**Kick-off: four-axis press tending arm**

Our press-shop customers still carry oiled steel blanks from press to press by hand. They need a four-axis press tending arm on its own pedestal, supplied with a suction tool. We plan 300 a year. It is a middle-priced product: cost matters, but a stopped press line costs the customer more.

**Work**
- Payload 15 kg at the tool flange, tool included.
- Stations anywhere within 300° around the arm, 1.4 m from its turning axis to that of the tool, with blanks lying 600 to 1,100 mm above the floor.
- Half a turn from one press to the next in 1.5 s, fully loaded and at full reach.
- The blank stays level throughout. It can take any heading and keep it over the whole swing.
- Repeatability ±0.2 mm.
- The suction tool holds blanks of up to 7 kg, centred at least 250 mm from the tool's turning axis. At the blank, the tool is at most 100 mm high, to fit between open dies.

**Safety and upkeep**
- A held blank must not drop when power or air fails.
- After four weeks unplugged, the arm still knows its position.
- If control is lost, the axes that move the arm end on stops, and no main structural part breaks.

**Site**
- Oil mist and scale; IP54.
- Four M20 floor anchors on a 380 mm square are already set. The stand may cover 500 × 500 mm.
- Arm, pedestal and tool together weigh at most 350 kg, for the customers' lifting gear.
- Drives and controller stand in a separate cabinet, which feeds the motors at 200 V. Air comes at 0.6 MPa in 8 mm hose.
- Customers' own tools fit ISO 9409-1-63-4-M6.

Processes and suppliers are open.

**Design reasoning**

## What a level blank at 1.4 m asks for

Three axes place the blank and one turns it, so nothing is left to drive its tilt. The structure itself must keep it level. To hold any heading over a swing of ±165°, the tool axis needs 165 + 180 = 345° each way; I give it ±360°.

The hardest load case is the arm stretched out level with 15 kg. The second is a runaway into a stop.

| Choice | Taken | Rejected, and why |
|---|---|---|
| Lifting | Shoulder and elbow | A sliding column with 500 mm of stroke: 15 kg at 1.4 m alone puts 206 N·m on guides that need covers against scale |
| Levelling | Two parallelograms of rods | Toothed belts: on pulleys of 50 mm radius, a 54 N·m wrist moment pulls 1.1 kN, and belt stretch tips the blank |
| Swing drive | Hollow reducer, leads up the middle | Solid reducer: a loop outside must wrap 330° of a 368 mm rim, about 1.06 m of cable in the open |
| Shoulder | No balancer | A spring balancer: the reducer already carries the weight within its rating |
| Lower arm | Ductile iron | Aluminium: saves about 20 kg at 0.3 m, only about 60 N·m, and bends more than twice as far |

## Proportions

Lower arm and forearm are both 630 mm. The shoulder stands 195 mm out from the swing axis and 470 mm above the pedestal, and the tool axis 115 mm beyond the wrist pivot. With the shoulder at its 85° limit and the forearm level, reach is 195 + 628 + 630 + 115 = 1,568 mm.

At 1.4 m the cup covers about 0.38 to 1.32 m above the floor. The 500 mm pedestal puts the required band near the middle of that.

## Torque, axis by axis

I estimate 25 kg at the wrist (payload included), 21 kg for forearm and elbow drive (4 kg of it the reducer, on the elbow axis itself), 34 kg for the lower arm and 7 kg for the linkage. Because the wrist doesn't rotate, its load acts on shoulder and elbow as if it hung at the wrist pivot. The rods take the overhang.

| Axis | Need | Reducer, rated / peak | Motor at rating |
|---|---|---|---|
| Swing | 25×1.57² + 38 for the rest ≈ 100 kg·m²; 1,225 / 100 = 12 rad/s² | 490 / 1,225 N·m | 560 N·m |
| Shoulder | (25×1.26 + 21×0.75 + 34×0.30 + 7×0.75)×9.81 ≈ 615 N·m | 784 / 1,960 | 820 |
| Elbow | (25×0.63 + 17×0.15)×9.81 ≈ 180 N·m | 245 / 612 | 290 |
| Tool | 3.6 kg·m²; 96 / 3.6 = 27 rad/s² | 44 / 96 | 71 |

The lower arm is a box of about 155 × 68 mm with 7 mm walls at its cable outlet. The shoulder's peak torque gives about 20 MPa there, and a crash on its front buffer (55 kN × 0.134 m) about 75, against a yield of some 250, so stiffness governs. The reducers' own bearings carry turntable, lower arm and forearm. When the swing accelerates a stretched arm, up to 1.2 kN·m tilts the shoulder's bearings; the supplier must confirm that.

The swing motor drives through a 3:1 gear pair ahead of the 32.54:1 reducer. Their 0.08 mm of backlash shrinks to 0.08 / 78 / 32.54 × 1,568 = 0.05 mm at the tool.

## Levelling rods and their dead points

A rear rod runs from a post on the turntable to a bell crank on the elbow axis. An upper rod runs from the crank to a horn on the wrist. A parallelogram locks up when its arm lines up with its lever, so the lever angles matter.

- **Rear levers:** 250 mm, pointing back and 17° up. The worst effective lever is 250 × sin 22° = 94 mm, with the shoulder fully forward.
- **Front levers:** 270 mm, 30° up. With the forearm at its upper limit of 15°, 270 × sin 15° = 70 mm remains. At 52.5° the margins would be even, but the horn's pin would stand 214 mm above the pivot instead of 135.

The wrist's moment, (15×0.115 + 10×0.1)×9.81 + 27.5 ≈ 54 N·m, thus loads the upper rod with about 770 N at rest. The elbow drive pushing on a stop can send up to its 612 N·m through the linkage: 612 / 0.094 = 6.5 kN in the rear rod, or 5.6 kN once the forearm's weight is taken off; a crash can bring 12 kN. Hence that one is a steel tube between 20 mm rod ends, while the upper rod is aluminium on ball bearings. Right- and left-hand threads let the rear rod set the wrist level.

## Runaway

- **Swing:** an ear on the turntable meets a bush on a soft steel pin. The pin stays straight under peak torque: 1,225 / 0.21 = 5.8 kN, about 50 mm above its seat, gives 280 MPa of the 345 it can bear. It bends in a crash; whether it stops ½ × 100 × 3.05² ≈ 470 J before the ear slips past must be worked out.
- **Shoulder:** lugs on the arm squash polyurethane buffers directly, so no screw bends. The front buffer absorbs an estimated 360 J, at 55 kN, for which lugs and saddle have yet to be checked.
- **Elbow:** three stops are needed, because its free range depends on the shoulder: against the lower arm, the bell crank and the wrist.

## Pieces at 300 a year

Sand casting suits hollow links at this volume: patterns are affordable, die-casting tools are not. It asks for draft, mostly 3 mm of stock on machined faces, and openings for the cores, some of which cable entries and push-in caps then close.

| Pieces | Material | Process |
|---|---|---|
| Base, turntable, lower arm | Ductile iron | Sand cast, machined |
| Forearm, bell crank, wrist housing | Aluminium A356 | Sand cast, machined |
| Levelling rod, tool bar | Aluminium 6061-T6 | Milled from flat bar |
| Covers, crank cap, motor adapter | Aluminium 6061-T6 | Turned |
| Rear rod | S355 tube | Sawn, tapped |
| Stop pin | S355 | Turned, left soft |
| Pins, stub shaft, wrist shaft and sleeve | 42CrMo4 | Turned |
| Swing gears | 16MnCr5 | Hobbed, case hardened, ground |
| Cable tube, tool flange, retaining caps | C45 | Turned |
| Pedestal | S235 | Laser cut, sawn, welded |
| Rod post, plates, brackets | S235; brackets S355 | Laser cut; post milled, brackets bent |
| Tube liner | Acetal | Turned, slit |
| Connector gasket; battery board | NBR; FR4 | Laser cut; etched and soldered |

Motors with brakes, reducers, bearings, seals, buffers, ejector, cup and rotary feed-through are bought.

## Leads, air and vacuum

Nine cables and one air hose rise through the swing axis. About 0.95 m of the loom lies free in the base, so 165° of swing twists it 174° per metre, inside the cable's 180 as long as the clamp leaves 165 / 180 = 0.92 m free. Glands and fittings are split, so tested leads go in with their plugs on.

The ejector's supply valve opens without power, and a non-return valve holds vacuum without air. The feed-through keeps the hose still while the tool turns. Two lithium cells in the base keep the encoders' counts; the model shows only their bare board so far.

## Assembly and service

Reducer, turntable and base are joined first, the leads drawn up through them, and the whole hoisted onto the pedestal. Swing motor, shoulder drive, lower arm, forearm, crank, wrist and rods follow; then the leads are drawn on through the arm. Gauge-pin holes restore the zero of the three large axes, and a key that of the tool. The connector plate pulls out 350 mm for changing cells.

## Check against the brief

| Target | Verdict |
|---|---|
| 15 kg | Static torques met on estimated weights, with the load within 185 mm of the tool axis (27.5 N·m); tilting load on the shoulder's bearings to be confirmed |
| 300°, 1.4 m, 600–1,100 mm | Met: 330°, 1,568 mm, 380–1,320 mm at 1.4 m |
| Half turn in 1.5 s | 180/175 + 0.25 = 1.28 s; to be tested |
| Level, any heading | Met by geometry; joint play to be tested |
| ±0.2 mm | To be tested |
| 7 kg at 250 mm; 100 mm high | Met: 300 mm, about 23 of 27.5 N·m with the tool's weight; 7 kg × 28 m/s² ≈ 200 N sideways in the swing, against the cup's 500; 87 mm high at the cup |
| No drop; four weeks unplugged | To be tested |
| Stops | Swing pin met at peak torque; elbow missed in a full-speed crash; swing and shoulder crashes to be calculated, then all to be tested |
| IP54 | To be tested |
| Anchors, floor space, tool face, supplies | Met: 380 mm square, 450 × 450 mm, ISO face, 200 V motors, 8 mm air union |
| 350 kg | Met on estimate: about 270 to 300 kg |
| Middle price | Not costed; needs quotes before release |

One weak spot I don't accept: a full-speed elbow crash can bend the bumper's M16 screw and bring the wrist against the arm, which must then be inspected. The bumper needs a stronger mounting before release. An M20 cap screw doesn't fit: its head would end 46 + 40 + 20 = 106 mm from the forearm's middle, and the bell crank's front arm begins at 105. A hexagon head, 12.5 mm high, would end at 98.5 and clear it, but a stiffer pin would pass the blow on to the forearm's aluminium boss, which must not break. So the bush's peak force in the crash has to be worked out first, then pin, boss and the webs behind it sized together; the model doesn't have this yet and still shows the M16 screw.

Still open with the buyer:
- The horn overhangs the tool axis by about 145 mm, which limits how far the tool enters a die straight ahead: the blank's centre lies 300 − 145 = 155 mm beyond it. If the dies need more, horn or bar must change.
- The tool axis has no hard stop. It doesn't move the arm, and the feed-through turns endlessly, but will customers' tools bring leads that need one?

design.py (build123d, millimetres) builds the pieces and their assembly, and ends with product, the parts list, where each made piece names the folder of its shop programs. Its other words: bodies: what moves as one, the first standing still; joins: how the copies of a body hold; joints: a tree, each at 0 in the pose drawn; after: joints that move first; loops: pins that close a linkage; couples: gears, screws, belts and cables; cables: drawn only; order: each copy with the way it comes from, and how far; show: about six seconds of the product at work; stands: false if it is held, hung or bolted down; mounted: what a wall, door or bench holds; in_place: wound, tied or threaded where it sits; carries: the load of its use; yearly: how many are made in a year; spec: the ratings, loads, sizes and flows of such a product; drives: what moves each axis; tools: tool points with their payload; unit: two parts of one bought reducer or screw. Part 1 of 5:

FILE: design.py
"""Four-axis press tending arm, 15 kg, on its pedestal, with a suction tool.

Each link is drawn in its own frame: x forward, y to the robot's left, z up, the origin on the axis that carries it.
"""

import functools
import math
from bisect import bisect
from itertools import accumulate
from types import SimpleNamespace as Sizes

from build123d import *


# ---- Axes and pose ----
PEDESTAL_H = 500
J2_OUT, J2_UP = 195, 470
ARM = 630  # lower arm, forearm and both levelling rods, between centres
J4_OUT, FLANGE_DROP = 115, 140
FRONT_LEVER, FRONT_ANGLE = 270, 30  # on bell crank and wrist horn
REAR_LEVER, REAR_ANGLE = 250, 163  # on bell crank and turntable post
YAW, LEAN, DROOP, TOOL_YAW = -127, 10, 1, 178
J1_LIMIT, J2_BACK, J2_FORWARD, J3_UP, J3_DOWN, J4_LIMIT = 165, 40, 85, 100, 70, 360

# ---- Shop sizes ----
STOCK, DRAFT, LEAD_IN = 3, 2, 0.5
EDGE = 0.3  # cut edges that a hand meets are broken by this much, with a chamfer mill or in the tumbler
PITCH = {3: 0.5, 4: 0.7, 5: 0.8, 6: 1, 8: 1.25, 10: 1.5, 12: 1.75, 16: 2}
TAP_DRILL = {3: 2.5, 4: 3.3, 5: 4.2, 6: 5, 8: 6.8, 10: 8.5, 12: 10.2, 16: 14}
CLEAR = {3: 3.4, 4: 4.5, 5: 5.5, 6: 6.6, 8: 9, 10: 11, 12: 13.5, 16: 18}
HEAD = {3: 5.5, 4: 7, 5: 8.5, 6: 10, 8: 13, 10: 16, 12: 18, 16: 24}
COUNTERBORE = {3: 6, 5: 9.5, 6: 11}
FIXTURE_D = 6.6  # holes that clamp each casting on the mill
DRILL_POINT = 140
SLIP, GRIP, ALLOY_GRIP = 0.03, 0.02, 0.04  # off a spigot; off the seat of a rod bearing; off that of a pivot bearing
PLAY = 0.02  # on the bore for a spigot or a sliding ring: the middle of H7
LIP_GRIP = 1.2  # a seal's lip is this much smaller than its shaft
ZERO = Sizes(d=6, depth=12, lug=22)  # a gauge pin through both links, or a key at J4, finds each axis's zero again
EYE = Sizes(screw=12, thread=21, boss=32)  # for DIN 580 eyebolts: one in the lower arm lifts the robot, three in the turntable lift the waist

# ---- Bought drives ----
TO_FLANGE, SIDEWAYS, OUTWARD = (0, 0, -1), (0, -1, 0), (1, 0, 0)  # where the power plug and the encoder plug point
# Frames, spigots, ratios and ratings are those of catalogue units; the reducers' screw patterns and all insides are estimates
J1_MOTOR = Sizes(frame=130, flange=12, spigot=110, rise=5, pcd=145, screw=8, shaft=22, reach=55, key=6, end=8, body=122, cap=58, cap_d=84, plug=26, aims=(SIDEWAYS, SIDEWAYS), kg=8.2)
J2_MOTOR = Sizes(**{**vars(J1_MOTOR), "body": 138, "cap": 76, "aims": (TO_FLANGE, OUTWARD), "kg": 10.2})
J3_MOTOR = Sizes(frame=80, flange=8, spigot=70, rise=3, pcd=90, screw=6, shaft=19, reach=35, key=6, end=6, body=122, cap=32, cap_d=70, plug=16, aims=(TO_FLANGE, TO_FLANGE), kg=3.9)
J4_MOTOR = Sizes(frame=60, flange=7, spigot=50, rise=3, pcd=70, screw=5, shaft=14, reach=30, key=5, end=5, body=112, cap=20, cap_d=54, plug=14, aims=(TO_FLANGE, TO_FLANGE), kg=1.7)
J1_GEAR = Sizes(flange=222, case=182, out=150, length=68, case_z=(8, 62), flange_z=(20, 44), pcd=204, count=8, screw=10, out_pcd=120, out_screw=12, dowel=(10, 24), dowel_at=(56, -16), bore=55, crank=61, spur=36, spur_z=69, ratio=32.54, kg=14.6)
J2_GEAR = Sizes(flange=189, case=160, out=130, length=74, case_z=(8, 62), flange_z=(16, 38), pcd=174, count=16, screw=8, out_pcd=104, out_screw=10, dowel=(8, 20), dowel_at=(-32, 0), bore=27, crank=35, spur=44, spur_z=2, ratio=101, kg=9.3)
J3_GEAR = Sizes(flange=133, case=113, out=92, length=62, case_z=(6, 52), flange_z=(14, 32), pcd=123, count=16, screw=5, out_pcd=72, out_screw=8, dowel=(6, 16), dowel_at=(-22, 0), bore=21, crank=24, spur=28, spur_z=2, ratio=107.66, kg=3.8)
J4_GEAR = Sizes(flange=95, case=72, out=56, length=46, flange_z=(30, 40), pcd=84, count=8, screw=5, out_pcd=28, out_count=6, out_screw=6, dowel=(5, 12), dowel_at=(0, 22), pilot=14, ring=3.5, ratio=80, kg=1.0)
DIAMOND = Sizes(land=0.2, flank=30, over=0.01)  # pin that clocks a reducer's output or the tool: its two lands as a share of its diameter, the angle of its flanks, and the oversize of its m6 shank
POST_SPREAD = 25  # output screws stand in threes, on the three posts of a cycloidal carrier
RING_CORD, RING_GROOVE = 2, (2.6, 1.6)  # O-ring cord; width and depth of its groove
RING_LEAD = Sizes(length=1.5, angle=20)  # at the mouth of each bore that an O-ring slides into
ROD_BEARING, PIVOT_BEARING, WHEEL_BEARING = (15, 35, 11), (25, 52, 37), (65, 85, 10)  # bore, outside, width
PIVOT_LAND, PIVOT_SHOULDER = 32, 44  # bear on the inner and on the outer ring of a pivot bearing
WAVE_SPRING = Sizes(bore=77, t=0.7, waves=5, free=5, fitted=3)  # presses the sliding outer rings of the centre gear's bearings
ROD_CLIP, PIVOT_CLIP = Sizes(groove=37, wide=1.6, t=1.5, back=3.4, lug=5.4), Sizes(groove=55, wide=2.15, t=2, back=4.7, lug=6.7)  # DIN 472, 35 and 52
TUBE_SEAL, J2_SEAL, J3_SEAL, FLANGE_SEAL = (55, 72, 8), (40, 55, 8), (35, 50, 7), (60, 72, 8)
CORE_CAP = (40, 7)
ELBOW_BUMPER = Sizes(d=50, length=40, screw=16, thread=28)
OVERRUN = 3  # degrees from the end of a range to its stop
HOLE_PLUG = Sizes(d=6.9, length=8, head=10, head_t=1.2)  # closes a fixture hole
GREASE = Sizes(d=10, pitch=1, drill=9, thread=8)  # M10 x 1, DIN 71412 nipple and DIN 908 plug
GLAND = Sizes(d=25, pitch=1.5, drill=23.5, thread=8, bore=19, length=58, bend=22, flats=30)  # M25 x 1.5
INLET = Sizes(d=32, pitch=1.5, drill=30.5, thread=8, bore=26, bend=30, flats=36)  # M32 x 1.5 elbow that takes the harness into the lower arm
LOOM_GLAND = Sizes(d=50, pitch=1.5, thread=12, bore=38, flats=55, length=38, insert=42, insert_z=(14, 34), spread=1.25)  # M50 x 1.5; spread parts the leads, each into a hole of its own
SPLIT = Sizes(seam=0.1, hinge=3)  # every gland, fitting and lock nut on the loom opens into halves, and shuts round the leads
CLIP = Sizes(w=12, t=1.5, screw=5, grip=0.4)  # rubber-lined P-clips, DIN 3016; grip is how far one closes into its conduit
CONDUIT = Sizes(hose=10, small=20, large=28)
END_SLEEVE = Sizes(d=36, length=14)  # locks into the corrugation of the shoulder conduit, behind its clip

# ---- Pedestal ----
COLUMN, COLUMN_WALL, COLUMN_R = 250, 8, 16
TOP_PLATE, TOP_T, VENT_D = 360, 24, 60
FLOOR_PLATE, FLOOR_T, PLATE_R, ANCHOR_SQUARE, ANCHOR_D = 450, 20, 30, 380, 22
GUSSET = Sizes(foot=85, high=150, t=10, land=15)

# ---- Base ----
FOOT, FOOT_R, FOOT_T, FOOT_PAD, FOOT_SQUARE, FOOT_SCREW = 370, 35, 28, 38, 300, 16
FOOT_SEAT_D, FOOT_SEAT_Z = 32, 28
RELIEF = Sizes(length=124, high=8, tool=16)  # pry slots under the edge of the foot
DOWEL = Sizes(d=12, length=30, x=168, y=84)
BASE_D, BASE_TOP_D, BASE_H, BASE_WALL = 352, 336, 182, 10
RIB = Sizes(t=14, offset=40, toe=213)
J1_SEAT_Z, J1_PILOT, DECK_Z, DECK_UNDER, DECK_BOSS, DECK_HOLE = 140, 4, (121, 134), 118, 172, 60
PANEL = Sizes(x=-185, w=196, h=124, z=82, t=3, gasket=2, gap=1.6, spacer=8, window=(150, 80), screw=5, holes=(176, 104))
PANEL_BLOCK = Sizes(w=PANEL.w + 14, top=PANEL.z + PANEL.h / 2 + 3, draft=1.2)  # cast on the drum, behind the connector plate
PANEL_SOCKETS, PANEL_AIR, PANEL_EARTH = [(-52, -24), (0, -24), (52, -24)], (61, 23), (62, 1)
SOCKET = Sizes(hole=33, flange=41.3, holes=31.8, screw=3, out=16, back=14)  # MIL-DTL-5015 box receptacle, shell 22
AIR_UNION_D, EARTH_D = 14, 5
BOARD = Sizes(w=116, h=42, t=1.6, r=2, holes=(106, 32), hole=3.2, at=(-10, 15), standoff=10, shank=4.2, plug=40)
CELL = Sizes(x=-19, y=9.5, leads=52, holes=(46.5, 12), hole=2.6)  # holders for AA cells
STOP_PIN = Sizes(r=210, z=150, d=22, seat=40, boss=46, head=32, head_t=5, screw=8)
J1_BUMPER = Sizes(d=42, length=62)
DRAIN = Sizes(at=(56, 16), d=6, z=128.5, mouth=169, rib=22, plug=12, pitch=1.5, drill=10.5, thread=10, ring=12)  # old grease leaves J1 under the reducer
INSPECTION = Sizes(r=169, angle=-131, z=167, hole=12, wall=14)  # a plugged hole under the rim, to look at the output seal of J1
INSPECTION_PLUG = Sizes(d=12.4, length=10, head=18, head_t=4)
BASE_EARTH = [(-34, 59)]
FEEDER_PAD = Sizes(x=-171, w=20, length=44)  # feeds the thick wall over the connector window from the riser
BASE_FIXTURE = [(88, 88), (-88, 88), (-88, -88), (88, -88)]

# ---- Turntable ----
RIM_D, RIM_Z, DRUM_D, DRUM_Z = 368, (186, 213), 328, 268
J1_CASE_Z = J1_SEAT_Z + J1_GEAR.flange_z[1]
J1_DECK_Z, CHAMBER_D, CHAMBER_Z = 290, 174, (216, 254)
MODULE, WHEEL_TEETH, PINION_TEETH, BACKLASH = 2, 78, 26, 0.04  # the backlash comes off each gear
J1_MOTOR_X = -MODULE * (WHEEL_TEETH + PINION_TEETH) / 2
WHEEL = Sizes(z=232, t=16, bore=72, pcd=92, count=6, screw=6, sunk=7)
PINION = Sizes(z=231, t=18, length=52, hub=40, way=62)
TUBE = Sizes(bore=47, flange=76, flange_t=6, recess=6.5, top=296, pcd=66, count=4, screw=3, sunk=3.3)
LINER = Sizes(bore=40, play=0.4, flange=54, t=6, z=112, mouths=(2.5, 5), slit=3)  # keeps the loom off the steel at both mouths of the tube; it is slit, to be sprung round the leads
LOOM = Sizes(d=30, under=(0, -121), pad_z=108)  # the ten leads as one bundle, and its clamp under the base's deck
LOOM_CLAMP = Sizes(w=71, h=58, t=30, bore=38, holes=52, screw=6)  # DIN 3015-1, group 5
# A cover on the turntable shuts the top of the tube, and so the base, to IP54: an O-ring seals its spigot, and a gland each lead
TUBE_COVER = Sizes(d=70, h=30, flange=104, flats=74, t=8, spigot=6, ring_z=-3.2, room=58, room_h=16, pcd=88, screw=6, pad=(84, 116))
TUBE_SEAL_DEPTH = 15
LEADS = {  # diameter, and place in the loom
    "J1 power": (11, (-6, 7)), "J1 encoder": (6, (2, 11.5)), "J2 power": (11, (9, -1.5)), "J2 encoder": (6, (9, 7.5)), "J3 power": (8, (-10.5, -2)), "J3 encoder": (6, (-7.5, -9)),
    "J4 power": (7, (-1, -11)), "J4 encoder": (6, (6, -10)), "tool": (6, (3, 5)), "air": (8, (-2, -3))}
GREASE_BOSSES, GREASE_BOSS_D, GREASE_Z = [(8, 131), (-58, 116)], 50, 338
EAR = Sizes(w=44, r=230, t=32)  # cast on the rim, it meets the stop pin at both ends of J1
J1_ZERO = (-150, 90)  # through the rim into a boss behind the base
GATE_FLAT = 183  # the ingate is milled off the back of the rim
TURNTABLE_EYE = (-110, 94)
TURNTABLE_FIXTURE = [(-98, -98), (36, -133), (72, 118)]
SHOULDER_D, SHOULDER_Y, J2_MOTOR_Y, MOTOR_PAD = 210, -86, 20, 138
SHOULDER_NOTCH, J2_DATUM_D = Sizes(w=12, depth=4, length=28), 50  # the key's way at each case screw; the bore that the motor's seat is set from
J2_ZERO = Sizes(r=116, top=128, x=(-34, 14), y=(-85, -50), eye=(-17, -68), pad_y=-90)
# Rows of a lofted body: along it, then from and to across it, from and to in depth, and how square the section is
PILLAR = [(205, -128, 98, 14, 168, 2.4), (268, -124, 84, 38, 186, 3), (330, -106, 56, 58, 216, 3.6), (376, -84, 24, 78, 250, 4.5), (424, -82, -8, 91, 285, 5), (J2_UP, -82, -26, 94, 296, 5)]
SIDE_WALL = Sizes(at=(30, 80), length=170, t=14, angle=-16, z=365, step=20)
PILLAR_WEB = [(207, 175, 6), (316, 218, 6), (390, 250, 4), (432, 272, -4), (480, 294, -34)]  # height; x and y of its front edge
PILLAR_WALL = 11
STOP_LUG = Sizes(x=(204, 254), y=(-130, -50), z=(294, 384), wall=-85)
# Lugs on the hub press the two bumpers of J2 straight onto a cast saddle. Stretched out at full speed with its rated load, the arm brings 360 J forward,
# rotor and weight included, and squashes the front one 14 mm, at 55 kN
J2_STOP_R, J2_STOP_Y = 134, -117
BUMPER = Sizes(d=50, length=40, edge=7, screw=10, stud=20, angle=-72, side=1)
REAR_BUMPER = Sizes(d=40, length=30, edge=3, screw=8, stud=16, angle=-140, side=-1)
SADDLE = Sizes(y=(-143, -60), inside=2, outside=5, bulge=9, belly=(-34, -176, 50), pocket=(34, 26), pocket_at=(-39, -137), floor=-112)
POST = Sizes(t=25, top=50, foot=84, seat_z=326, seat_h=110, lug_t=28, holes=(58, 80), screw=12, dowel=12, dowel_l=30, dowels=60, clip_z=450, clip_in=6)
POST_RIB = Sizes(t=10, x=34, z=226)  # two, in the drum under the post's lug

# ---- Lower arm ----
LOWER_ARM = [(-105, -133, -97, -105, 105, 6), (50, -136, -97, -104, 104, 6), (115, -139, -95, -99, 99, 6), (175, -138, -76, -93, 93, 5.5), (240, -133, -62, -85, 85, 5), (310, -123, -51, -79, 79, 5),
             (380, -111, -46, -76, 76, 5), (455, -102, -46, -75, 75, 5), (535, -95, -49, -75, 75, 5.5), (705, -89, -52, -75, 75, 6)]
ARM_WALL, ARM_ROOM = 7, (128, 512)
HUB_Y, HUB_PILOT, HUB_FACE_D, HUB_WELL_D, HUB_WELL_Y = -96, 6, 156, 132, -122
ELBOW_Y, ELBOW_PILOT, ELBOW_FACE_D, STUB_Y, STUB_WELL_D, STUB_WELL = -50, 4, 116, -88, 92, 16
ARM_CORE_HOLES = [(215, -139), (470, -104)]  # height, and y of the face
OUTLET = Sizes(z=345, w=44, h=62)
BRACKET = Sizes(w=48, t=4, heel=-10, web=15, eye=48, reach=70, holes=24, screw=6, hole=33)
ARM_BRACKET, TAIL_BRACKET = (-BRACKET.eye, -44, 338), (-120, 44, 68)
FITTING = Sizes(d=32, pitch=1.5, thread=12, flats=41, length=30, bore=26, nut=7)
ARM_RIB = Sizes(x=45, t=10, y=-45, z=(470, 548, 568))  # two, on the inner face under the elbow
ARM_HEAD_R, ARM_EYE_Y, J3_NIPPLE_Y = 75, -70, -63
HUB_LUG = Sizes(r=(156, 150), w=38, draft=1.2)  # each is a plain wedge that reaches across its bumper, and so stands well out from the hub
RATING_PAD = Sizes(w=72, y=(-69, -51), z=(192, 292))  # on the inner face, under the outlet
ARM_FIXTURE = [(-50, 76), (50, 76), (-34, ARM - 60), (34, ARM - 60)]

# ---- Forearm ----
FOREARM = [(-190, 48, 118, -37, 35, 5), (-120, 32, 119, -41, 36, 5), (0, 8, 116, -42, 37, 5), (120, -8, 108, -42, 37, 5), (270, 0, 95, -39, 37, 5), (420, -2, 79, -37, 36, 4.5),
           (540, -28, 62, -37, 36, 4.5), (590, -44, 52, -36, 36, 5), (678, -48, 48, -35, 35, 6)]
FOREARM_WALL, FOREARM_ROOM = 6, (4, 578)
BARREL_D, BARREL_END_D, BARREL_Y, BARREL_BORE = 158, 134, (-46, 66), 96
NOSE_D, NOSE_Y = 66, 36
# Three stops guard elbow and linkage at every setting of J2. Folded, the elbow bumper meets the lower arm; raised, it meets a lug on the bell crank
# while the upper rod is still clear of the wrist; hanging, a beak on the nose meets two buffers in the wrist
FOREARM_UP, FOREARM_DOWN = 15, 90  # from level
ELBOW_STOP_R = 135
ELBOW_WEB = Sizes(t=10, reach=80, depth=39, draft=1.5)  # three, inside the beam, tie the bumper's boss to roof, barrel and floor; the leads pass on their left
BEAK = Sizes(angle=35, r=73, w=54)
NOSE_BUFFER = Sizes(d=25, length=20, edge=2, r=63, y=14, screw=6, stud=12, rib=20)
J3_ZERO = Sizes(r=86, angle=-130, y=-42)
FOREARM_CORE_HOLES, FOREARM_CAP_Y = [(175, 50), (450, 36)], -38
FOREARM_GLANDS, FOREARM_GLAND_Y = [(84, 62), (295, 45)], 44
FOREARM_CLIPS = [(490, 44), (380, 22)]  # for conduit and hose
TAIL_POCKET, TAIL_FLOOR = [(-174, 62, 8), (-88, 42, 10), (-62, 66, 30), (-36, 84, 6), (-36, 106, 6), (-174, 106, 8)], 24
VALVE_PADS, VALVE_PAD_D, VALVE_PAD_Z = [(30, 0), (154, 0)], 28, 120
VALVE_PLATE = Sizes(at=(116, 2), w=212, h=80, r=8, t=6, screw=6)
VALVE = Sizes(at=(92, -4), w=64, d=32, h=34, holes=56, screw=4, ear=6, port=22)
J3_PLUG = (-18, 12)
FOREARM_FIXTURE = [(-152, 82), (-98, 76), (ARM - 40, 4)]
ADAPTER = Sizes(d=126, t=16, spigot=6, pcd=112, count=4, screw=6, sunk=7, bore=40)

# ---- Levelling linkage ----
UPPER_BOSS_Y, REAR_BOSS_Y, BOSS_D, BOSS_T = -66, -137, 50, 26
ROD = Sizes(eye=50, t=20, depth=28, blend=30, lip=3, lip_d=30, flute=12, flute_depth=4, gap=5)
PIN = Sizes(pilot=16, pilot_l=10, flange=34, flange_t=3, collar=21, screw=8)  # the flange spreads the screw's pull over the aluminium
# The forearm's upward stop is on the bell crank, so the rear rod, its pins and its post take it: with the lower arm fully forward, 5.6 kN from the drive and 12 kN in a crash.
# The rod is a steel tube between a right- and a left-hand rod end, and is turned to set the wrist level
REAR_ROD = Sizes(d=25, wall=3.5, end=52, drill=18.5, thread=34, flats=22, flats_at=(47, 73))
ROD_END = Sizes(bore=20, wide=16, ball=29, head=53, t=13, reach=78, screw=20, pitch=1.5, thread=43, flats=30, nut=10)  # DIN ISO 12240-4, series E
REAR_ROD_PIN = Sizes(flange=38, sunk=4, flange_t=3, collar=24, collar_l=12, screw=12, washer=(13, 30, 6))
CAP = Sizes(d=32, t=6, step=21, step_t=2, screw=8)  # the step lifts it clear of the circlip's lugs
CRANK = Sizes(y=(-136, -114), arm_y=(-137, -105), rib_y=-78, lug_y=-47, lug_z=125, hub=84, hub_y=(-138, -92), shoulder=4)
CRANK_CAP = Sizes(d=80, t=8, pcd=68, count=4, screw=4, spigot=4.9, roof=3)
STUB_FLANGE_T = 10
CRANK_FIXTURE = [(-192, 76), (-10, 60), (120, 70)]

# ---- Wrist ----
WRIST_D, WRIST_Z, J4_MOTOR_Z = 114, -106, -48
CHEEK_Y, CHEEK_R, HORN_Y, HORN_POCKET = (40, 60), 44, (-90, -68), 10
HORN = [(266, 166, 28), (250, 88, 90), (116, -72, 30), (2, -90, 18), (-48, -36, 40), (-58, 112, 30), (30, 152, 60), (104, 166, 30), (142, 188, 26), (196, 166, 40)]
CHEEK = [(-CHEEK_R, 72, 40), (-CHEEK_R, -26, 40), (0, -90, 24), (146, -90, 12), (146, -48, 12), (104, -26, 60)]
HORN_WELL = [(206, 82, 8), (106, -42, 10), (62, -42, 8), (56, 50, 30), (-32, 62, 8), (-36, 98, 10), (44, 132, 30), (186, 146, 10)]
HORN_RIB = [(-64, 120, 156, -20), (16, 187, 206, -44), (80, 241, 244, -64)]  # height; x at the plate; x and y of its inner edge
J4_PAD, WRIST_CLIP = 64, (122, -56)
WRIST_FIXTURE = [(-16, 84), (110, 150), (84, 10)]
PIVOT = Sizes(head=48, head_t=6, gap=0.5, right=-92, spot=54, boss=46, end=-64, flange=60, pcd=48, count=3, screw=5, relief=(34, 7))
SHAFT_SCREW = Sizes(angle=56, r=35, screw=8, length=16)  # in the cheek's upper edge
WRIST_COVER = Sizes(d=104, end=98, sleeve=95, z=-124, sunk=14)
J4_ZERO = Sizes(r=42, high=10, corner=2.5)
TOOL_FLANGE = Sizes(d=90, step=80, step_t=8, disc=15, bore=40, bore_l=8, pcd=63, count=4, screw=6, thread=9, dowel=6, sunk=14, pilot=3)  # ISO 9409-1-63-4-M6

# ---- Suction tool ----
BAR = Sizes(t=18, w=36, reach=300, slot=(120, 12), slot_x=200, blend=20, pilot=4, play=0.08, dowel=10, way=6, port_y=43)
TIE = Sizes(x=115, w=4.8, t=1.2, head=(8, 6))
# Vacuum crosses J4 in a rotary feed-through between flange and bar. Its ring is tied to the wrist cover, so the hose stays clear of all that turns, at any angle of J4
FEED = Sizes(h=25, rotor=80, lip=88, lip_t=2, ring=104, gap=0.1, outlet=(0, 30), o_ring=12, port=15, port_z=-10.5, reach=72, turn=115)
FEED_TAB = Sizes(w=14, t=2, y=-48, z=9, screw=4, thread=7)
CUP = Sizes(d=150, h=24, plate=120, plate_t=8, stud=12, stud_l=36, treads=(36, 68, 100), tread=(8, 6))


def polar(r, angle):
    return r * math.cos(math.radians(angle)), r * math.sin(math.radians(angle))


FRONT_PIN, REAR_PIN = polar(FRONT_LEVER, FRONT_ANGLE), polar(REAR_LEVER, REAR_ANGLE)
POST_X, POST_Z = J2_OUT + REAR_PIN[0], J2_UP + REAR_PIN[1]
J3_ZERO_AT = polar(J3_ZERO.r, J3_ZERO.angle)
ELBOW_STOP_ANGLE = J3_DOWN + OVERRUN - math.degrees(math.acos((ARM_HEAD_R + ELBOW_BUMPER.d / 2) / ELBOW_STOP_R))
ELBOW_STOP, BEAK_DOWN = polar(ELBOW_STOP_R, ELBOW_STOP_ANGLE), BEAK.angle - FOREARM_DOWN - OVERRUN
J2_OUTPUT_Y, J3_OUTPUT_Y, J4_OUTPUT_Z = HUB_Y - HUB_PILOT, ELBOW_Y - ELBOW_PILOT, -114
J2_RECESS, J3_RECESS = J2_OUTPUT_Y + J2_GEAR.flange_z[1] - SHOULDER_Y, J3_OUTPUT_Y + J3_GEAR.flange_z[1] - BARREL_Y[0]
J4_RECESS, J2_SEAL_DEPTH = J4_OUTPUT_Z + J4_GEAR.flange_z[1] - WRIST_Z, 16
MOTOR_SEAT = [(J1_MOTOR.spigot + 2 * RING_GROOVE[0], RING_GROOVE[1]), (J1_MOTOR.spigot + PLAY, J1_MOTOR.rise + 1)]  # O-ring recess and pilot of a 130 frame
PIVOT_SEAT_D, ROD_SEAT_D = PIVOT_BEARING[1] - ALLOY_GRIP, ROD_BEARING[1] - GRIP
CRANK_SEAT, NOSE_SEAT = CRANK.hub_y[1] - CRANK.hub_y[0] - CRANK.shoulder, NOSE_Y + PIVOT_BEARING[2] / 2  # depths

# ---- Faces: each is a plane whose normal points out of the metal ----
UP, DOWN, LEFT, RIGHT, AHEAD, REAR = (0, 0, 1), (0, 0, -1), (0, 1, 0), (0, -1, 0), (1, 0, 0), (-1, 0, 0)


def facing(way, x=0, y=0, z=0):
    return Plane((x, y, z), x_dir={REAR: RIGHT, AHEAD: LEFT}.get(way, AHEAD), z_dir=way)


def radial(angle, r, z=0):
    return Plane((*polar(r, angle), z), x_dir=UP, z_dir=(*polar(1, angle), 0))


def bumper_seat(size):
    """The bumper's free end lies on a radius of J2."""
    return Plane(Pos(J2_OUT, J2_STOP_Y, J2_UP) * Rot(0, -size.angle, 0) * Pos(J2_STOP_R, 0, -size.side * size.length) * Rot(90 - 90 * size.side, 0, 0))


FOOT_FACE, FOOT_SEATS = facing(DOWN), facing(UP, z=FOOT_SEAT_Z)
DECK_TOP, DECK_BOTTOM = facing(UP, z=J1_SEAT_Z + J1_PILOT), facing(DOWN, z=DECK_UNDER)
PANEL_FACE, J1_STOP_FACE = facing(REAR, PANEL.x, 0, PANEL.z), facing(UP, 0, STOP_PIN.r, STOP_PIN.z)
STOP_SCREW_FACE = facing(LEFT, 0, STOP_PIN.r + STOP_PIN.boss / 2, STOP_PIN.z - STOP_PIN.seat / 2)
DECK_SEAT, DRAIN_FACE, LOOM_PAD = facing(UP, z=J1_SEAT_Z), facing(AHEAD, DRAIN.mouth, DRAIN.at[1], DRAIN.z), facing(DOWN, *LOOM.under, LOOM.pad_z)
INSPECTION_FACE = radial(INSPECTION.angle, INSPECTION.r, INSPECTION.z)
BASE_ZERO_FACE, J1_ZERO_FACE = facing(UP, *J1_ZERO, BASE_H - 2), facing(DOWN, *J1_ZERO, RIM_Z[0])
J1_CASE_FACE, TUBE_FACE, J1_MOTOR_FACE = facing(DOWN, z=J1_CASE_Z), facing(UP, z=J1_DECK_Z), facing(UP, J1_MOTOR_X, 0, J1_DECK_Z)
CHAMBER_ROOF, GREASE_FACE, J2_PLUG_FACE = facing(DOWN, z=CHAMBER_Z[1]), facing(UP, z=GREASE_Z), facing(UP, J2_OUT, -32, J2_UP + SHOULDER_D / 2 + 2)
J2_ZERO_FACE = facing(RIGHT, J2_OUT, J2_ZERO.y[0], J2_UP + J2_ZERO.r)
TURNTABLE_EYES = [facing(UP, *TURNTABLE_EYE, J1_DECK_Z), facing(UP, 0, EAR.w / 2 - EAR.r, RIM_Z[0] + EAR.t), facing(UP, J2_OUT + J2_ZERO.eye[0], J2_ZERO.eye[1], J2_UP + J2_ZERO.top)]
SHOULDER_FACE, J2_MOTOR_FACE = facing(RIGHT, J2_OUT, SHOULDER_Y, J2_UP), facing(LEFT, J2_OUT, J2_MOTOR_Y, J2_UP)
POST_FACE, J2_STOP_FACES = facing(RIGHT, POST_X, REAR_BOSS_Y, POST_Z), [bumper_seat(size) for size in (BUMPER, REAR_BUMPER)]
HUB_FACE, HUB_WELL = facing(LEFT, y=HUB_Y), facing(RIGHT, y=HUB_WELL_Y)
ELBOW_FACE, STUB_FACE = facing(LEFT, 0, ELBOW_Y, ARM), facing(RIGHT, 0, STUB_Y, ARM)
POST_SEAT = facing(RIGHT, POST_X, REAR_BOSS_Y + POST.t, POST.seat_z)
ARM_BRACKET_FACE, TAIL_BRACKET_FACE = facing(LEFT, *ARM_BRACKET), facing(LEFT, *TAIL_BRACKET)
ARM_ZERO_FACES = [facing(LEFT, 0, J2_ZERO.pad_y, J2_ZERO.r), facing(LEFT, J3_ZERO_AT[0], ELBOW_Y - 3, ARM + J3_ZERO_AT[1])]
ARM_EYE_FACE, J3_NIPPLE_FACE = facing(UP, 0, ARM_EYE_Y, ARM + ARM_HEAD_R + 4), facing(AHEAD, ARM_HEAD_R + 3, J3_NIPPLE_Y, ARM)
INLET_FACE, ARM_CAP_FACE = (facing(RIGHT, 0, y, z) for z, y in ARM_CORE_HOLES)
BARREL_FACE, ADAPTER_FACE = facing(RIGHT, y=BARREL_Y[0]), facing(LEFT, y=BARREL_Y[1])
NOSE_FACES = [facing(LEFT, ARM, NOSE_Y), facing(RIGHT, ARM, -NOSE_Y)]
FOREARM_CAP_FACES = [facing(RIGHT, x, FOREARM_CAP_Y, z) for x, z in FOREARM_CORE_HOLES]
GLAND_FACES = [facing(LEFT, x, FOREARM_GLAND_Y, z) for x, z in FOREARM_GLANDS]
FOREARM_CLIP_FACES, VALVE_PAD_FACE = [facing(LEFT, x, FOREARM_GLAND_Y, z) for x, z in FOREARM_CLIPS], facing(UP, z=VALVE_PAD_Z)
ELBOW_STOP_FACE, J3_ZERO_FACE = facing(RIGHT, ELBOW_STOP[0], BARREL_Y[0], ELBOW_STOP[1]), facing(RIGHT, J3_ZERO_AT[0], J3_ZERO.y, J3_ZERO_AT[1])
CRANK_INNER, CRANK_OUTER = facing(LEFT, y=CRANK.hub_y[1]), facing(RIGHT, y=CRANK.hub_y[0])
FRONT_PIN_FACE, REAR_PIN_FACE = facing(LEFT, FRONT_PIN[0], UPPER_BOSS_Y, FRONT_PIN[1]), facing(RIGHT, REAR_PIN[0], REAR_BOSS_Y, REAR_PIN[1])
J4_MOTOR_FACE, WRIST_FACE = facing(UP, J4_OUT, 0, J4_MOTOR_Z), facing(DOWN, J4_OUT, 0, WRIST_Z)
CHEEK_FACE, HORN_FACE = facing(LEFT, y=CHEEK_Y[1]), facing(RIGHT, y=PIVOT.right)
WRIST_CLIP_FACE = facing(LEFT, WRIST_CLIP[0], CHEEK_Y[1] + 2, WRIST_CLIP[1])
BUFFER_FACE = Plane(Rot(0, -BEAK_DOWN, 0) * Pos(NOSE_BUFFER.r, 0, -NOSE_BUFFER.length))
SHAFT_SCREW_FACE = Plane(Pos(0, sum(CHEEK_Y) / 2) * Rot(0, 90 - SHAFT_SCREW.angle, 0) * Pos(0, 0, SHAFT_SCREW.r))
TAB_FACE, BAR_PORT = facing(RIGHT, 0, FEED_TAB.y, FEED_TAB.z), facing(LEFT, 0, BAR.port_y, -BAR.t / 2)
CENTRE = [(0, 0)]


# ---- Patterns and sketches ----
def circle_of(pcd, count, start=0):
    return [polar(pcd / 2, start + 360 * k / count) for k in range(count)]


def corners_of(w, h):
    return [(i * w / 2, j * h / 2) for i, j in ((1, 1), (-1, 1), (-1, -1), (1, -1))]


def case_screws(gear):
    return circle_of(gear.pcd, gear.count, 180 / gear.count)


def output_screws(gear):
    return [polar(gear.out_pcd / 2, post + k * POST_SPREAD) for post in (60, 180, 300) for k in (-1, 0, 1)]


def motor_screws(motor):
    return circle_of(motor.pcd, 4, 45)


FOOT_SCREWS, DOWELS = corners_of(FOOT_SQUARE, FOOT_SQUARE), [(DOWEL.x, DOWEL.y), (DOWEL.x, -DOWEL.y)]
PANEL_SCREWS = corners_of(*PANEL.holes) + [(0, PANEL.holes[1] / 2), (0, -PANEL.holes[1] / 2)]
SOCKET_SCREWS = [(x + i, y + j) for x, y in PANEL_SOCKETS for i, j in corners_of(SOCKET.holes, SOCKET.holes)]
STANDOFFS = [(BOARD.at[0] + x, BOARD.at[1] + y) for x, y in corners_of(*BOARD.holes)]
CELL_HOLES = [(CELL.x + k * CELL.holes[0] / 2, side * CELL.y - k * CELL.holes[1] / 2) for side in (-1, 1) for k in (-1, 1)]
BRACKET_SCREWS = [(0, BRACKET.holes / 2), (0, -BRACKET.holes / 2)]
VALVE_SCREWS = [(VALVE.at[0] + side * VALVE.holes / 2, VALVE.at[1]) for side in (-1, 1)]
TUBE_SCREWS, WHEEL_SCREWS, ADAPTER_SCREWS, CRANK_CAP_SCREWS, SLEEVE_SCREWS = (circle_of(ring.pcd, ring.count) for ring in (TUBE, WHEEL, ADAPTER, CRANK_CAP, PIVOT))
FLANGE_SCREWS, TOOL_SCREWS = circle_of(J4_GEAR.out_pcd, J4_GEAR.out_count), circle_of(TOOL_FLANGE.pcd, TOOL_FLANGE.count, 45)
POST_SCREWS, POST_DOWELS = corners_of(*POST.holes), circle_of(POST.dowels, 2, 90)
LOOM_CLAMP_SCREWS, TUBE_COVER_SCREWS, NOSE_BUFFERS = (circle_of(pcd, 2, 90) for pcd in (LOOM_CLAMP.holes, TUBE_COVER.pcd, 2 * NOSE_BUFFER.y))
LOOM_CLAMP_HOLES = circle_of(LOOM_CLAMP.holes, 2)
TOOL_DOWEL, ROD_EYES = [(TOOL_FLANGE.pcd / 2, 0)], [(0, 0), (ARM, 0)]


def outline(corners):
    """A flat face through corners (x, y) or (x, y, radius)."""
    spots, edges, ends = [Vector(*c[:2]) for c in corners], [], []
    for k, corner in enumerate(corners):
        here = spots[k]
        if len(corner) == 2:
            ends.append((here, here))
            continue
        back, on = (spots[k - 1] - here).normalized(), (spots[(k + 1) % len(spots)] - here).normalized()
        half, radius = math.radians(back.get_angle(on)) / 2, corner[2]
        ends.append((here + back * (radius / math.tan(half)), here + on * (radius / math.tan(half))))
        edges.append(Edge.make_three_point_arc(ends[-1][0], here + (back + on).normalized() * (radius / math.sin(half) - radius), ends[-1][1]))
    edges += [Edge.make_line(a[1], b[0]) for a, b in zip(ends, ends[1:] + ends[:1]) if (a[1] - b[0]).length > 1e-6]
    face = Face(Wire(edges))
    return face if face.normal_at().Z > 0 else -face


def oblong(w, h, r, at=(0, 0)):
    return outline([(at[0] + x, at[1] + y, r) if r else (at[0] + x, at[1] + y) for x, y in corners_of(w, h)])


def window_outline():
    return oblong(*PANEL.window, 12, (0, -2))


# ---- Features, for use inside BuildPart ----
def turned(face, profile, spots=CENTRE, mode=Mode.ADD):
    """Revolves corners (diameter, height over the face, and a corner radius if any) about the face's normal at each spot."""
    solid = Solid.revolve(Plane.XZ * outline([(d / 2, *rest) for d, *rest in profile]), 360, Axis.Z)
    add([solid.moved(face.location * Pos(*spot)) for spot in spots], mode=mode)


def drum(face, d, low, high, spots=CENTRE, mode=Mode.ADD, bore=0):
    turned(face, [(bore, low), (d, low), (d, high), (bore, high)], spots, mode)


def boss(face, d, deep, spots=CENTRE, stock=STOCK):
    """A drafted boss that stands with its machining stock over the face and runs deep into the wall."""
    turned(face, [(0, -deep), (d + 2 * (deep + stock) * math.tan(math.radians(DRAFT)), -deep), (d, stock, 2), (0, stock)], spots)


def prism(face, sketch, low, high, taper=0, mode=Mode.ADD):
    extrude(face.offset(low) * (sketch if high > low else -sketch), abs(high - low), taper=taper, mode=mode)


def faced(face, d, spots=CENTRE, high=STOCK + 1):
    drum(face, d, 0, high, spots, Mode.SUBTRACT)


def seat(face, *steps, spots=CENTRE):
    """A stepped bore with a lead-in: (diameter, depth) from the mouth inward."""
    mouth, profile, level = steps[0][0], [], LEAD_IN
    for d, depth in steps:
        profile, level = profile + [(d, -level), (d, -depth)], depth
    turned(face, [(0, 0), (mouth + 2 * LEAD_IN, 0), *profile, (0, -level)], spots, Mode.SUBTRACT)


def ring_seat(face, d, depth):
    """A bore that an O-ring slides into."""
    mouth = d + 2 * RING_LEAD.length * math.tan(math.radians(RING_LEAD.angle))
    turned(face, [(0, 0), (mouth, 0), (d, -RING_LEAD.length), (d, -depth), (0, -depth)], mode=Mode.SUBTRACT)


def wheel_seat(spring=0):
    """Steps of a seat for a bearing of the centre gear; its shoulder clears the inner ring."""
    _, d, wide = WHEEL_BEARING
    return [(d + PLAY, wide + spring), (WAVE_SPRING.bore, wide + spring + 2)]


def point_of(d):
    return d / 2 / math.tan(math.radians(DRILL_POINT / 2))


def drilled(face, spots, d, depth, above=0):
    turned(face, [(0, above), (d, above), (d, -depth), (0, -depth - point_of(d))], spots, Mode.SUBTRACT)


def tapped(face, spots, size, depth):
    """A thread at its major diameter, with three pitches of tap drill under it."""
    drill, floor = TAP_DRILL[size], depth + 3 * PITCH[size]
    turned(face, [(0, 0), (size, 0), (size, -depth), (drill, -depth), (drill, -floor), (0, -floor - point_of(drill))], spots, Mode.SUBTRACT)


def grease_port(face, spots, depth):
    drum(face, GREASE.d, -GREASE.thread - 3, 0, spots, Mode.SUBTRACT)
    drilled(face, spots, GREASE.drill, depth)


def dowel_hole(face, gear):
    """Clocks a link on a reducer's output."""
    d, length = gear.dowel
    drilled(face, [gear.dowel_at], d, length / 2 + 1)


def pin_seat(face):
    """A reamed pilot hole for a rod pin, and the thread of its screw."""
    seat(face, (PIN.pilot, PIN.pilot_l + 1))
    tapped(face, CENTRE, PIN.screw, BOSS_T + 4)


def rear_pin_seat(face):
    """A bore for the flange of a rear rod pin, and the thread of its screw, right through."""
    seat(face, (REAR_ROD_PIN.flange + PLAY, REAR_ROD_PIN.sunk))
    drum(face, REAR_ROD_PIN.screw, -BOSS_T - 1, 0, mode=Mode.SUBTRACT)


def corners_across(flats):
    return flats / math.cos(math.pi / 6)


def hexagon(face, flats, low, high, mode=Mode.ADD):
    prism(face, outline(circle_of(corners_across(flats), 6)), low, high, mode=mode)


# ---- Lofted bodies ----
def section(x, y0, y1, z0, z1, n, mid, slope, side):
    """The outline across X at x: y0 to y1 wide at height mid, z0 to z1 high. n: 2 an ellipse, 3 full, 6 nearly square; (above, below) if they differ. Both halves lean in from mid by slope, the draft."""
    y, half, edges = (y0 + y1) / 2, (y1 - y0) / 2, []
    for high, power in zip((z1 - mid, z0 - mid), n if isinstance(n, tuple) else (n, n)):
        if abs(high) < 1e-6:
            edges.append(Edge.make_line((x, y1, mid), (x, y0, mid)))
            continue
        lean = min(slope * abs(high), 0.6 * half)
        turns = [k * math.pi / 400 for k in range(401)]
        rise = [abs(math.sin(t)) ** (2 / power) if 0 < k < 400 else 0 for k, t in enumerate(turns)]
        fine = [Vector(x, y + (half - lean * r) * math.copysign(abs(math.cos(t)) ** (2 / power), math.cos(t)), mid + high * r) for t, r in zip(turns, rise)]
        run = [0, *accumulate((b - a).length for a, b in zip(fine, fine[1:]))]
        spots = [(bisect(run, s := run[-1] * k / 12) - 1, s) for k in range(1, 12)]
        points = [fine[0], *(fine[i] + (fine[i + 1] - fine[i]) * ((s - run[i]) / (run[i + 1] - run[i])) for i, s in spots), fine[-1]]
        ways = [Vector(0, -lean, way * high).normalized() * (run[-1] / 12) for way in (1, -1)]
        edges.append(Edge.make_spline(points, ways, parameters=list(range(13)), scale=False))
    return Wire([edges[side < 0], Edge.make_line((x, y0, mid), (x, y1, mid))] if side else edges)


def rounded(s, depth, how):
    """Rows that close the end s over depth: a "dome", a barrel about "y" or "z" (which narrows at its tip, for draft), or "flat" with an edge of that radius."""
    x, y0, y1, z0, z1, n, mid = s
    y, out = (y0 + y1) / 2, []
    for f in (0.12, 0.2, 0.3, 0.4, 0.5, 0.6, 0.7, 0.8, 0.87, 0.93, 0.97, 0.99, 1):
        fy, fz = {"dome": (f, f), "y": (1, f), "z": (f, 1 - (1 - f) ** 4 * 1.3), "flat": (1, 1)}[how]
        edge = abs(depth) * (1 - f) * (how == "flat")
        out.append((x + depth * (1 - math.sqrt(1 - f * f)), y + (y0 - y) * fy + edge, y + (y1 - y) * fy - edge, mid + (z0 - mid) * fz + edge, mid + (z1 - mid) * fz - edge, n, mid))
    return out


def even(rows):
    """Rows at even steps, on curves that pass through the given ones and never overshoot them: a loft through uneven sections bulges."""
    flat = [(*r[:5], *(r[5] if isinstance(r[5], tuple) else (r[5], r[5])), r[6]) for r in rows]
    steps = [math.hypot(b[0] - a[0], max(abs(v - u) for u, v in zip(a[1:5], b[1:5]))) for a, b in zip(flat, flat[1:])]
    rates = [[(v - u) / h for u, v in zip(a, b)] for a, b, h in zip(flat, flat[1:], steps)]
    slopes = [rates[0], *([2 * p * q / (p + q) if p * q > 0 else 0 for p, q in zip(a, b)] for a, b in zip(rates, rates[1:])), rates[-1]]
    out, count = [], min(max(round(sum(steps) / 15), 20), 40)
    for i in range(count):
        s, k = i * sum(steps) / (count - 1), 0
        while k < len(steps) - 1 and s > steps[k]:
            s, k = s - steps[k], k + 1
        t, h = s / steps[k], steps[k]
        r = [(1 + 2 * t) * (1 - t) ** 2 * a + t * (1 - t) ** 2 * h * p + t * t * (3 - 2 * t) * b + t * t * (t - 1) * h * q for a, b, p, q in zip(flat[k], flat[k + 1], slopes[k], slopes[k + 1])]
        out.append((*r[:5], (r[5], r[6]), r[7]))
    return out


def laid(rows, wall, start, end, past):
    rows = [(*r[:5], r[5] if len(r) > 5 else 2.5, r[6] if len(r) > 6 else (r[3] + r[4]) / 2) for r in rows]
    if wall:
        slope = lambda k, i: (rows[min(k + 1, len(rows) - 1)][i] - rows[max(k - 1, 0)][i]) / (rows[min(k + 1, len(rows) - 1)][0] - rows[max(k - 1, 0)][0])
        rows = [(r[0], *(r[i] + wall * math.hypot(1, slope(k, i)) * (1 if i % 2 else -1) for i in range(1, 5)), *r[5:]) for k, r in enumerate(rows)]
    for way, how in ((1, start), (-1, end)):
        first, rest = (rows[0], rows[1:]) if way > 0 else (rows[-1], rows[-2::-1])
        first = (first[0] + way * (wall if how else -past * bool(wall)), *first[1:])
        rows = ((rounded(first, way * max(how[0] - wall, 1), how[1]) if how else [first]) + rest)[::way]
    return even(rows)


def body(rows, wall=0.0, start=None, end=None, side=0, past=1.0, draft=1.5, at=Plane.XY):
    """A smooth solid along X through rows (x, y0, y1, z0, z1, n, mid); n and mid may be left off; mid = z0 (a flat bottom) is for solid bodies with square or dome ends only.
    start, end: (depth, "dome", "y", "z" or "flat") closes that end inside the first or last x, round or with an edge radius, and the next row lies further in than depth; None cuts it square and leaves it open.
    With wall: the room inside, which runs past an open end. side: 1 or -1 gives only what lies above or below mid; a room then reaches 1 past it, so that a half shell is the one less the other. at: where X, Y and Z lie."""
    rows = [(*r[:6], r[6] - side * bool(wall)) for r in laid(rows, wall, start, end, past)]
    near = [(rows[max(k - 1, 0)], rows[min(k + 1, len(rows) - 1)]) for k in range(len(rows))]
    steep = [min(math.hypot(1, max(abs(b[1] - a[1]), abs(b[2] - a[2])) / (b[0] - a[0])), 4) for a, b in near]
    return Solid.make_loft([at * section(*r, math.tan(math.radians(draft)) * s, side) for r, s in zip(rows, steep)])


# ---- Castings, as they leave the sand: the skin with its stock, less the rooms that cores make ----
UPRIGHT = Plane((0, 0, 0), x_dir=UP, z_dir=REAR)  # rows that run up a link


def upright(rows):
    return [(z, y0, y1, -x1, -x0, n) for z, y0, y1, x0, x1, n in rows]


def between(rows, low, high):
    """The rows from low to high, with one worked out at each end."""
    def at(x):
        a, b = next((a, b) for a, b in zip(rows, rows[1:]) if a[0] <= x <= b[0])
        return tuple(u + (v - u) * (x - a[0]) / (b[0] - a[0]) for u, v in zip(a, b))
    return [at(low), *(r for r in rows if low + 20 < r[0] < high - 20), at(high)]


def drain_rib():
    return oblong(DRAIN.mouth - DECK_BOSS / 2 + 6, DRAIN.rib, 0, ((DRAIN.mouth + DECK_BOSS / 2) / 2 - 9, DRAIN.at[1]))


@functools.cache
def base_skin():
    with BuildPart() as skin:
        prism(Plane.XY, oblong(FOOT, FOOT, FOOT_R), -STOCK, FOOT_T, DRAFT)
        fillet(skin.edges().group_by(Axis.Z)[-1], 4)
        well = BASE_TOP_D - 2 * BASE_WALL
        turned(Plane.XY, [(0, 0), (BASE_D, 0), (BASE_D, 1), (BASE_D + 8, FOOT_T - 1), (BASE_D - 3, FOOT_T + 1, 7), (BASE_TOP_D, BASE_H, 3), (0, BASE_H)])
        prism(Plane.XY, oblong(70, PANEL_BLOCK.w, 5, (PANEL.x + 29, 0)), -STOCK, PANEL_BLOCK.top, PANEL_BLOCK.draft)
        turned(Plane.XY, [(0, BASE_H), (well + 4, BASE_H), (well, BASE_H - 2), (well - 4, DECK_Z[1], 6), (DECK_BOSS + 2, DECK_Z[1], 4), (DECK_BOSS, J1_SEAT_Z + J1_PILOT + STOCK), (0, J1_SEAT_Z + J1_PILOT + STOCK)], mode=Mode.SUBTRACT)
        # Each corner has a raised pad between two ribs that climb the drum
        corner, toe = FOOT_SQUARE / math.sqrt(2), RIB.toe
        for angle in (45, 135, 225, 315):
            diagonal = Plane.XY.rotated((0, 0, angle))
            prism(diagonal, outline([(155, -RIB.offset), (toe, -RIB.offset, 20), (corner + 29, -17, 20), (corner + 29, 17, 20), (toe, RIB.offset, 20), (155, RIB.offset)]), FOOT_T - 6, FOOT_PAD, 4)
            for side in (-1, 1):
                loft([diagonal.offset(z) * oblong(reach - 140, t, t / 2 - 1, ((reach + 140) / 2, side * RIB.offset)) for z, reach, t in ((FOOT_T - 6, toe + 4, RIB.t + 2), (DECK_Z[1] - 2, 170, RIB.t - 3))])
        prism(Plane.XY, drain_rib(), DECK_Z[1] - 2, J1_SEAT_Z - 1, 8)
        prism(Plane.XY, oblong(FEEDER_PAD.w, FEEDER_PAD.length, 6, (FEEDER_PAD.x, 0)), DECK_Z[1] + 6, BASE_H - 1, DRAFT)
        boss(BASE_ZERO_FACE, ZERO.lug, 40, stock=0)
        root = BASE_TOP_D / 2 - 2 - STOP_PIN.r
        prism(J1_STOP_FACE, oblong(STOP_PIN.boss - 4, -root, 0, (0, root / 2)), -STOP_PIN.seat, -1, 1.5)
        boss(J1_STOP_FACE, STOP_PIN.boss, STOP_PIN.seat)
    return skin.part

@functools.cache
def base_room():
    with BuildPart() as room:
        mouth, under = BASE_D - 2 * BASE_WALL, DECK_UNDER - STOCK
        turned(Plane.XY, [(0, -STOCK - 1), (mouth, -STOCK - 1), (mouth - 11, DECK_Z[0], 8), (DECK_BOSS - 8, DECK_Z[0], 4), (DECK_BOSS - 14, under), (DECK_HOLE, under), (DECK_HOLE - 2, 150), (0, 150)])
        prism(PANEL_FACE, window_outline(), -60, 8)
        prism(Plane.XY, drain_rib(), DECK_Z[0] + 1, DECK_UNDER + 0.5, 8, Mode.SUBTRACT)
        prism(LOOM_PAD, oblong(LOOM_CLAMP.t, LOOM_CLAMP.w - 2, 6), LOOM.pad_z - DECK_Z[0] - 1, 0, 4, Mode.SUBTRACT)
    return room.part


def seat_edge(size, face):
    """The inner and the outer end of a bumper's seat, as the right side sees them."""
    return [((end := face.from_local_coords((x, 0))).X, end.Z) for x in (-size.d / 2 - SADDLE.inside, size.d / 2 + SADDLE.outside)]


@functools.cache
def turntable_skin():
    with BuildPart() as skin:
        turned(Plane.XY, [(0, J1_CASE_Z - STOCK), (J1_GEAR.flange + 10, J1_CASE_Z - STOCK), (J1_GEAR.flange + 16, RIM_Z[0]), (RIM_D, RIM_Z[0]), (RIM_D - 2, RIM_Z[1] + 1, 9),
                          (DRUM_D + 2, RIM_Z[1] + 4, 8), (DRUM_D - 2, DRUM_Z, 10), (0, DRUM_Z)])
        add(body(upright(PILLAR), draft=0, at=UPRIGHT))
        back = SHOULDER_Y - J2_MOTOR_Y
        turned(SHOULDER_FACE, [(0, STOCK), (SHOULDER_D, STOCK), (SHOULDER_D, -62, 10), (MOTOR_PAD + 34, -70, 8), (MOTOR_PAD - 8, -82), (0, -82)])
        prism(J2_MOTOR_FACE, oblong(MOTOR_PAD + 3, MOTOR_PAD + 3, 14), back / 2, STOCK, DRAFT)
        boss(J2_PLUG_FACE, 22, 24)
        prism(J1_MOTOR_FACE, oblong(MOTOR_PAD + 4, MOTOR_PAD + 4, 20), RIM_Z[0] + 8 - J1_DECK_Z, STOCK, 1.5)
        boss(TUBE_FACE, 96, 30, stock=0)
        wall = facing(UP, *SIDE_WALL.at).rotated((0, 0, SIDE_WALL.angle))
        prism(wall, oblong(SIDE_WALL.length, SIDE_WALL.t + 4, 7), DRUM_Z - 6, GREASE_Z - 6, DRAFT)
        prism(wall, oblong(SIDE_WALL.length - SIDE_WALL.step, SIDE_WALL.t + 6, 7, (SIDE_WALL.step / 2 + 1, 0)), DRUM_Z - 6, SIDE_WALL.z, DRAFT)
        loft([facing(UP, z=z) * oblong(reach - 150, t, t / 2 - 1, ((reach + 150) / 2, -36)) for z, reach, t in ((RIM_Z[1] - 6, 177, 16), (312, 214, 13))])
        boss(GREASE_FACE, GREASE_BOSS_D, GREASE_Z - DRUM_Z + 8, GREASE_BOSSES)
        loft([facing(UP, z=z) * oblong(56, 12, 5, (x - 28, y)) for z, x, y in PILLAR_WEB], ruled=True)
        prism(TUBE_FACE, oblong(TUBE_COVER.pad[0] - 4, TUBE_COVER.pad[1] - 4, 24), DRUM_Z - 4 - J1_DECK_Z, STOCK, DRAFT)
        boss(TURNTABLE_EYES[0], EYE.boss, J1_DECK_Z - DRUM_Z + 6, stock=0)
        prism(Plane.XY, oblong(EAR.w, 64, 8, (0, 32 - EAR.r)), RIM_Z[0], RIM_Z[0] + EAR.t, 1.5)
        # A block on the shoulder takes the zeroing hole of J2 and an eyebolt
        (x0, x1), (y0, y1) = J2_ZERO.x, J2_ZERO.y
        prism(facing(RIGHT, J2_OUT, 0, J2_UP), outline([(x0 - 6, 94), (x1 + 6, 100), (x1, J2_ZERO.top, 5), (x0, J2_ZERO.top, 5)]), -y1, -y0)
        # The lug for the rod post
        lug = oblong(POST.foot + 8, POST.lug_t + STOCK + 6, 5, (POST_X, POST_SEAT.origin.Y + (POST.lug_t - STOCK) / 2))
        prism(Plane.XY, lug, DRUM_Z - 4, POST.seat_z + POST.seat_h / 2, 1.5)
        # The saddle between the bumpers of J2, and the lug under the front one
        front, rear = (seat_edge(size, face) for size, face in zip((BUMPER, REAR_BUMPER), J2_STOP_FACES))
        side, (x, z, r) = facing(RIGHT, J2_OUT, 0, J2_UP), SADDLE.belly
        prism(facing(RIGHT), outline([(*front[0], 2), front[1], (J2_OUT + x, J2_UP + z, r), (*rear[1], 2), (*rear[0], 2)]), -SADDLE.y[1], -SADDLE.y[0])
        prism(side, oblong(*SADDLE.pocket, 10, SADDLE.pocket_at), -SADDLE.y[0], -SADDLE.floor, DRAFT, Mode.SUBTRACT)
        room = BUMPER.d + SADDLE.bulge
        turned(J2_STOP_FACES[0], [(0, 0), (BUMPER.d + 3, 0), (room, 6), (room, BUMPER.length), (0, BUMPER.length)], mode=Mode.SUBTRACT)
        (x0, x1), (y0, y1), (z0, z1), (x, z) = STOP_LUG.x, STOP_LUG.y, STOP_LUG.z, front[1]
        nose = z + (x1 - x) * math.tan(math.radians(BUMPER.angle + 90))
        prism(facing(RIGHT), outline([(x0 - 40, z0 - 8, 8), (x1, z0, 12), (x1, nose, 4), (x, z), (x0 - 40, z + 10)]), -y1, -y0)
        prism(facing(RIGHT), outline([(x0, z0 + 4), (x1 - 2, z0 + 12), (x1 - 2, z1), (x0, z1)]), -y1 - 2, -STOP_LUG.wall)
    return skin.part


@functools.cache
def turntable_rooms():
    """The gear chamber of J1, the pocket that lightens drum and pillar, and the gear chamber of J2."""
    with BuildPart() as chamber:
        spigot, way = J1_GEAR.case - 2 * STOCK, TUBE_SEAL[0] + 5
        turned(Plane.XY, [(0, J1_CASE_Z - 5), (spigot, J1_CASE_Z - 5), (CHAMBER_D, CHAMBER_Z[1], 4), (way, CHAMBER_Z[1]), (way, J1_DECK_Z + 5), (0, J1_DECK_Z + 5)])
        turned(facing(UP, J1_MOTOR_X), [(0, CHAMBER_Z[0]), (PINION.way, CHAMBER_Z[0], 5), (PINION.way, J1_DECK_Z + 5), (0, J1_DECK_Z + 5)])
        for x, y in GREASE_BOSSES:
            prism(Plane.XY.rotated((0, 0, math.degrees(math.atan2(y, x)))), oblong(80, 30, 14, (math.hypot(x, y) - 26, 0)), CHAMBER_Z[0] + 10, CHAMBER_Z[1] - 6)
    with BuildPart() as pocket:
        inner, outer, hub = J1_GEAR.flange + 24, DRUM_D - 24, CHAMBER_D + 24
        turned(Plane.XY, [(inner, RIM_Z[0] - 1), (outer + 2, RIM_Z[0] - 1), (outer, DRUM_Z - 12, 6), (hub, DRUM_Z - 12, 6), (hub, 224, 6), (inner, 218, 6)])
        prism(Plane.XY, outline([(20, 0), (50, 240), (-150, 240), (-20, 0)]), CHAMBER_Z[0] - 2, 300, mode=Mode.SUBTRACT)
        turned(facing(UP, J1_MOTOR_X), [(0, CHAMBER_Z[0] - 10), (PINION.way + 18, CHAMBER_Z[0] - 10, 10), (PINION.way + 18, 300), (0, 300)], mode=Mode.SUBTRACT)
        for side in (-1, 1):
            prism(Plane.XY, oblong(POST_RIB.t, DRUM_D / 2, 0, (POST_X + side * POST_RIB.x, -DRUM_D / 4)), POST_RIB.z, DRUM_Z, mode=Mode.SUBTRACT)
        add(body(upright(between(PILLAR, 236, 398)), PILLAR_WALL, draft=0, at=UPRIGHT))
        turned(SHOULDER_FACE, [(0, 5), (SHOULDER_D - 2, 5), (SHOULDER_D - 2, -50, 6), (MOTOR_PAD + 34, -56, 8), (MOTOR_PAD - 8, -90), (0, -90)], mode=Mode.SUBTRACT)
        turned(Plane.XY, [(0, 200), (hub + 2, 200), (hub + 2, DRUM_Z - 4, 8), (116, DRUM_Z - 4, 8), (116, 310), (0, 310)], mode=Mode.SUBTRACT)
    with BuildPart() as shoulder:
        spigot, through = J2_GEAR.case - 2 * STOCK, J2_MOTOR_Y - SHOULDER_Y + 5
        turned(SHOULDER_FACE, [(0, 5), (J2_GEAR.flange - 5, 5), (J2_GEAR.flange - 5, -19), (spigot, -19), (spigot - 2, -45), (spigot - 10, -45), (spigot - 12, -56, 4), (100, -80, 6),
                               (J2_DATUM_D - 2 * STOCK, -80), (J2_DATUM_D - 2 * STOCK, -through), (0, -through)])
    return chamber.part, pocket.part, shoulder.part


def hub_lug(bumper, limit, r):
    """It meets its bumper with a radial flank, two degrees past the end of the range."""
    flank, side = bumper.angle + bumper.side * (limit + OVERRUN - 1), bumper.side
    with BuildPart() as lug:
        heel = polar(SHOULDER_D / 2 + 5, flank + 36 * side)
        shape = outline([(0, 0), (*polar(r, flank), 3), (*polar(r, flank + 7 * side), 8), heel, (0, heel[1] + 5)])
        prism(facing(RIGHT, y=J2_STOP_Y), shape, -HUB_LUG.w, HUB_LUG.w)
        prism(facing(AHEAD if side > 0 else REAR, y=J2_STOP_Y), oblong(HUB_LUG.w, 2 * r, 0), 0, r, HUB_LUG.draft, Mode.INTERSECT)
    return lug.part


@functools.cache
def lower_arm_skin():
    with BuildPart() as skin:
        add(body(upright(LOWER_ARM), start=(SHOULDER_D / 2, "y"), end=(ARM_HEAD_R, "y"), at=UPRIGHT))
        boss(HUB_FACE, HUB_FACE_D, 16)
        boss(ELBOW_FACE, ELBOW_FACE_D, 16)
        for face, d in ((ARM_ZERO_FACES[0], ZERO.lug), (ARM_EYE_FACE, EYE.boss - 2), (J3_NIPPLE_FACE, 2 * GREASE.d - 2)):
            boss(face, d, 12, stock=0)
        foot, crest, end = ARM_RIB.z
        for side in (-1, 1):
            rib = outline([(ARM_RIB.y - 9, foot), (ARM_RIB.y - 5, foot), (ARM_RIB.y, crest, 30), (ARM_RIB.y - 9, end)])
            prism(facing(AHEAD, side * ARM_RIB.x), rib, -ARM_RIB.t / 2, ARM_RIB.t / 2)
        prism(ARM_BRACKET_FACE, oblong(22, BRACKET.w, 10), -14, STOCK - 1)
        for face in (INLET_FACE, ARM_CAP_FACE):
            boss(face, CORE_CAP[0] + 16, 14, stock=2)
        (y0, y1), (z0, z1) = RATING_PAD.y, RATING_PAD.z
        for way in (RATING_PAD.w / 2, -RATING_PAD.w / 2):
            prism(facing(AHEAD), outline([(y0 - 10, z0), (y0, z0, 2), (y1, z1, 2), (y1 - 10, z1)]), 0, way, 1.5)
        add([hub_lug(BUMPER, J2_FORWARD, HUB_LUG.r[0]), hub_lug(REAR_BUMPER, J2_BACK, HUB_LUG.r[1])])
    return skin.part


@functools.cache
def lower_arm_room():
    with BuildPart() as room:
        add(body(upright(between(LOWER_ARM, *ARM_ROOM)), ARM_WALL, start=(20, "flat"), end=(20, "flat"), at=UPRIGHT))
        drum(INLET_FACE, INLET.bore, -30, 6)
        drum(ARM_CAP_FACE, CORE_CAP[0] - 6, -30, 6)
        prism(facing(LEFT, z=OUTLET.z), oblong(OUTLET.w, OUTLET.h, OUTLET.w / 2 - 1), -80, -36)
    return room.part
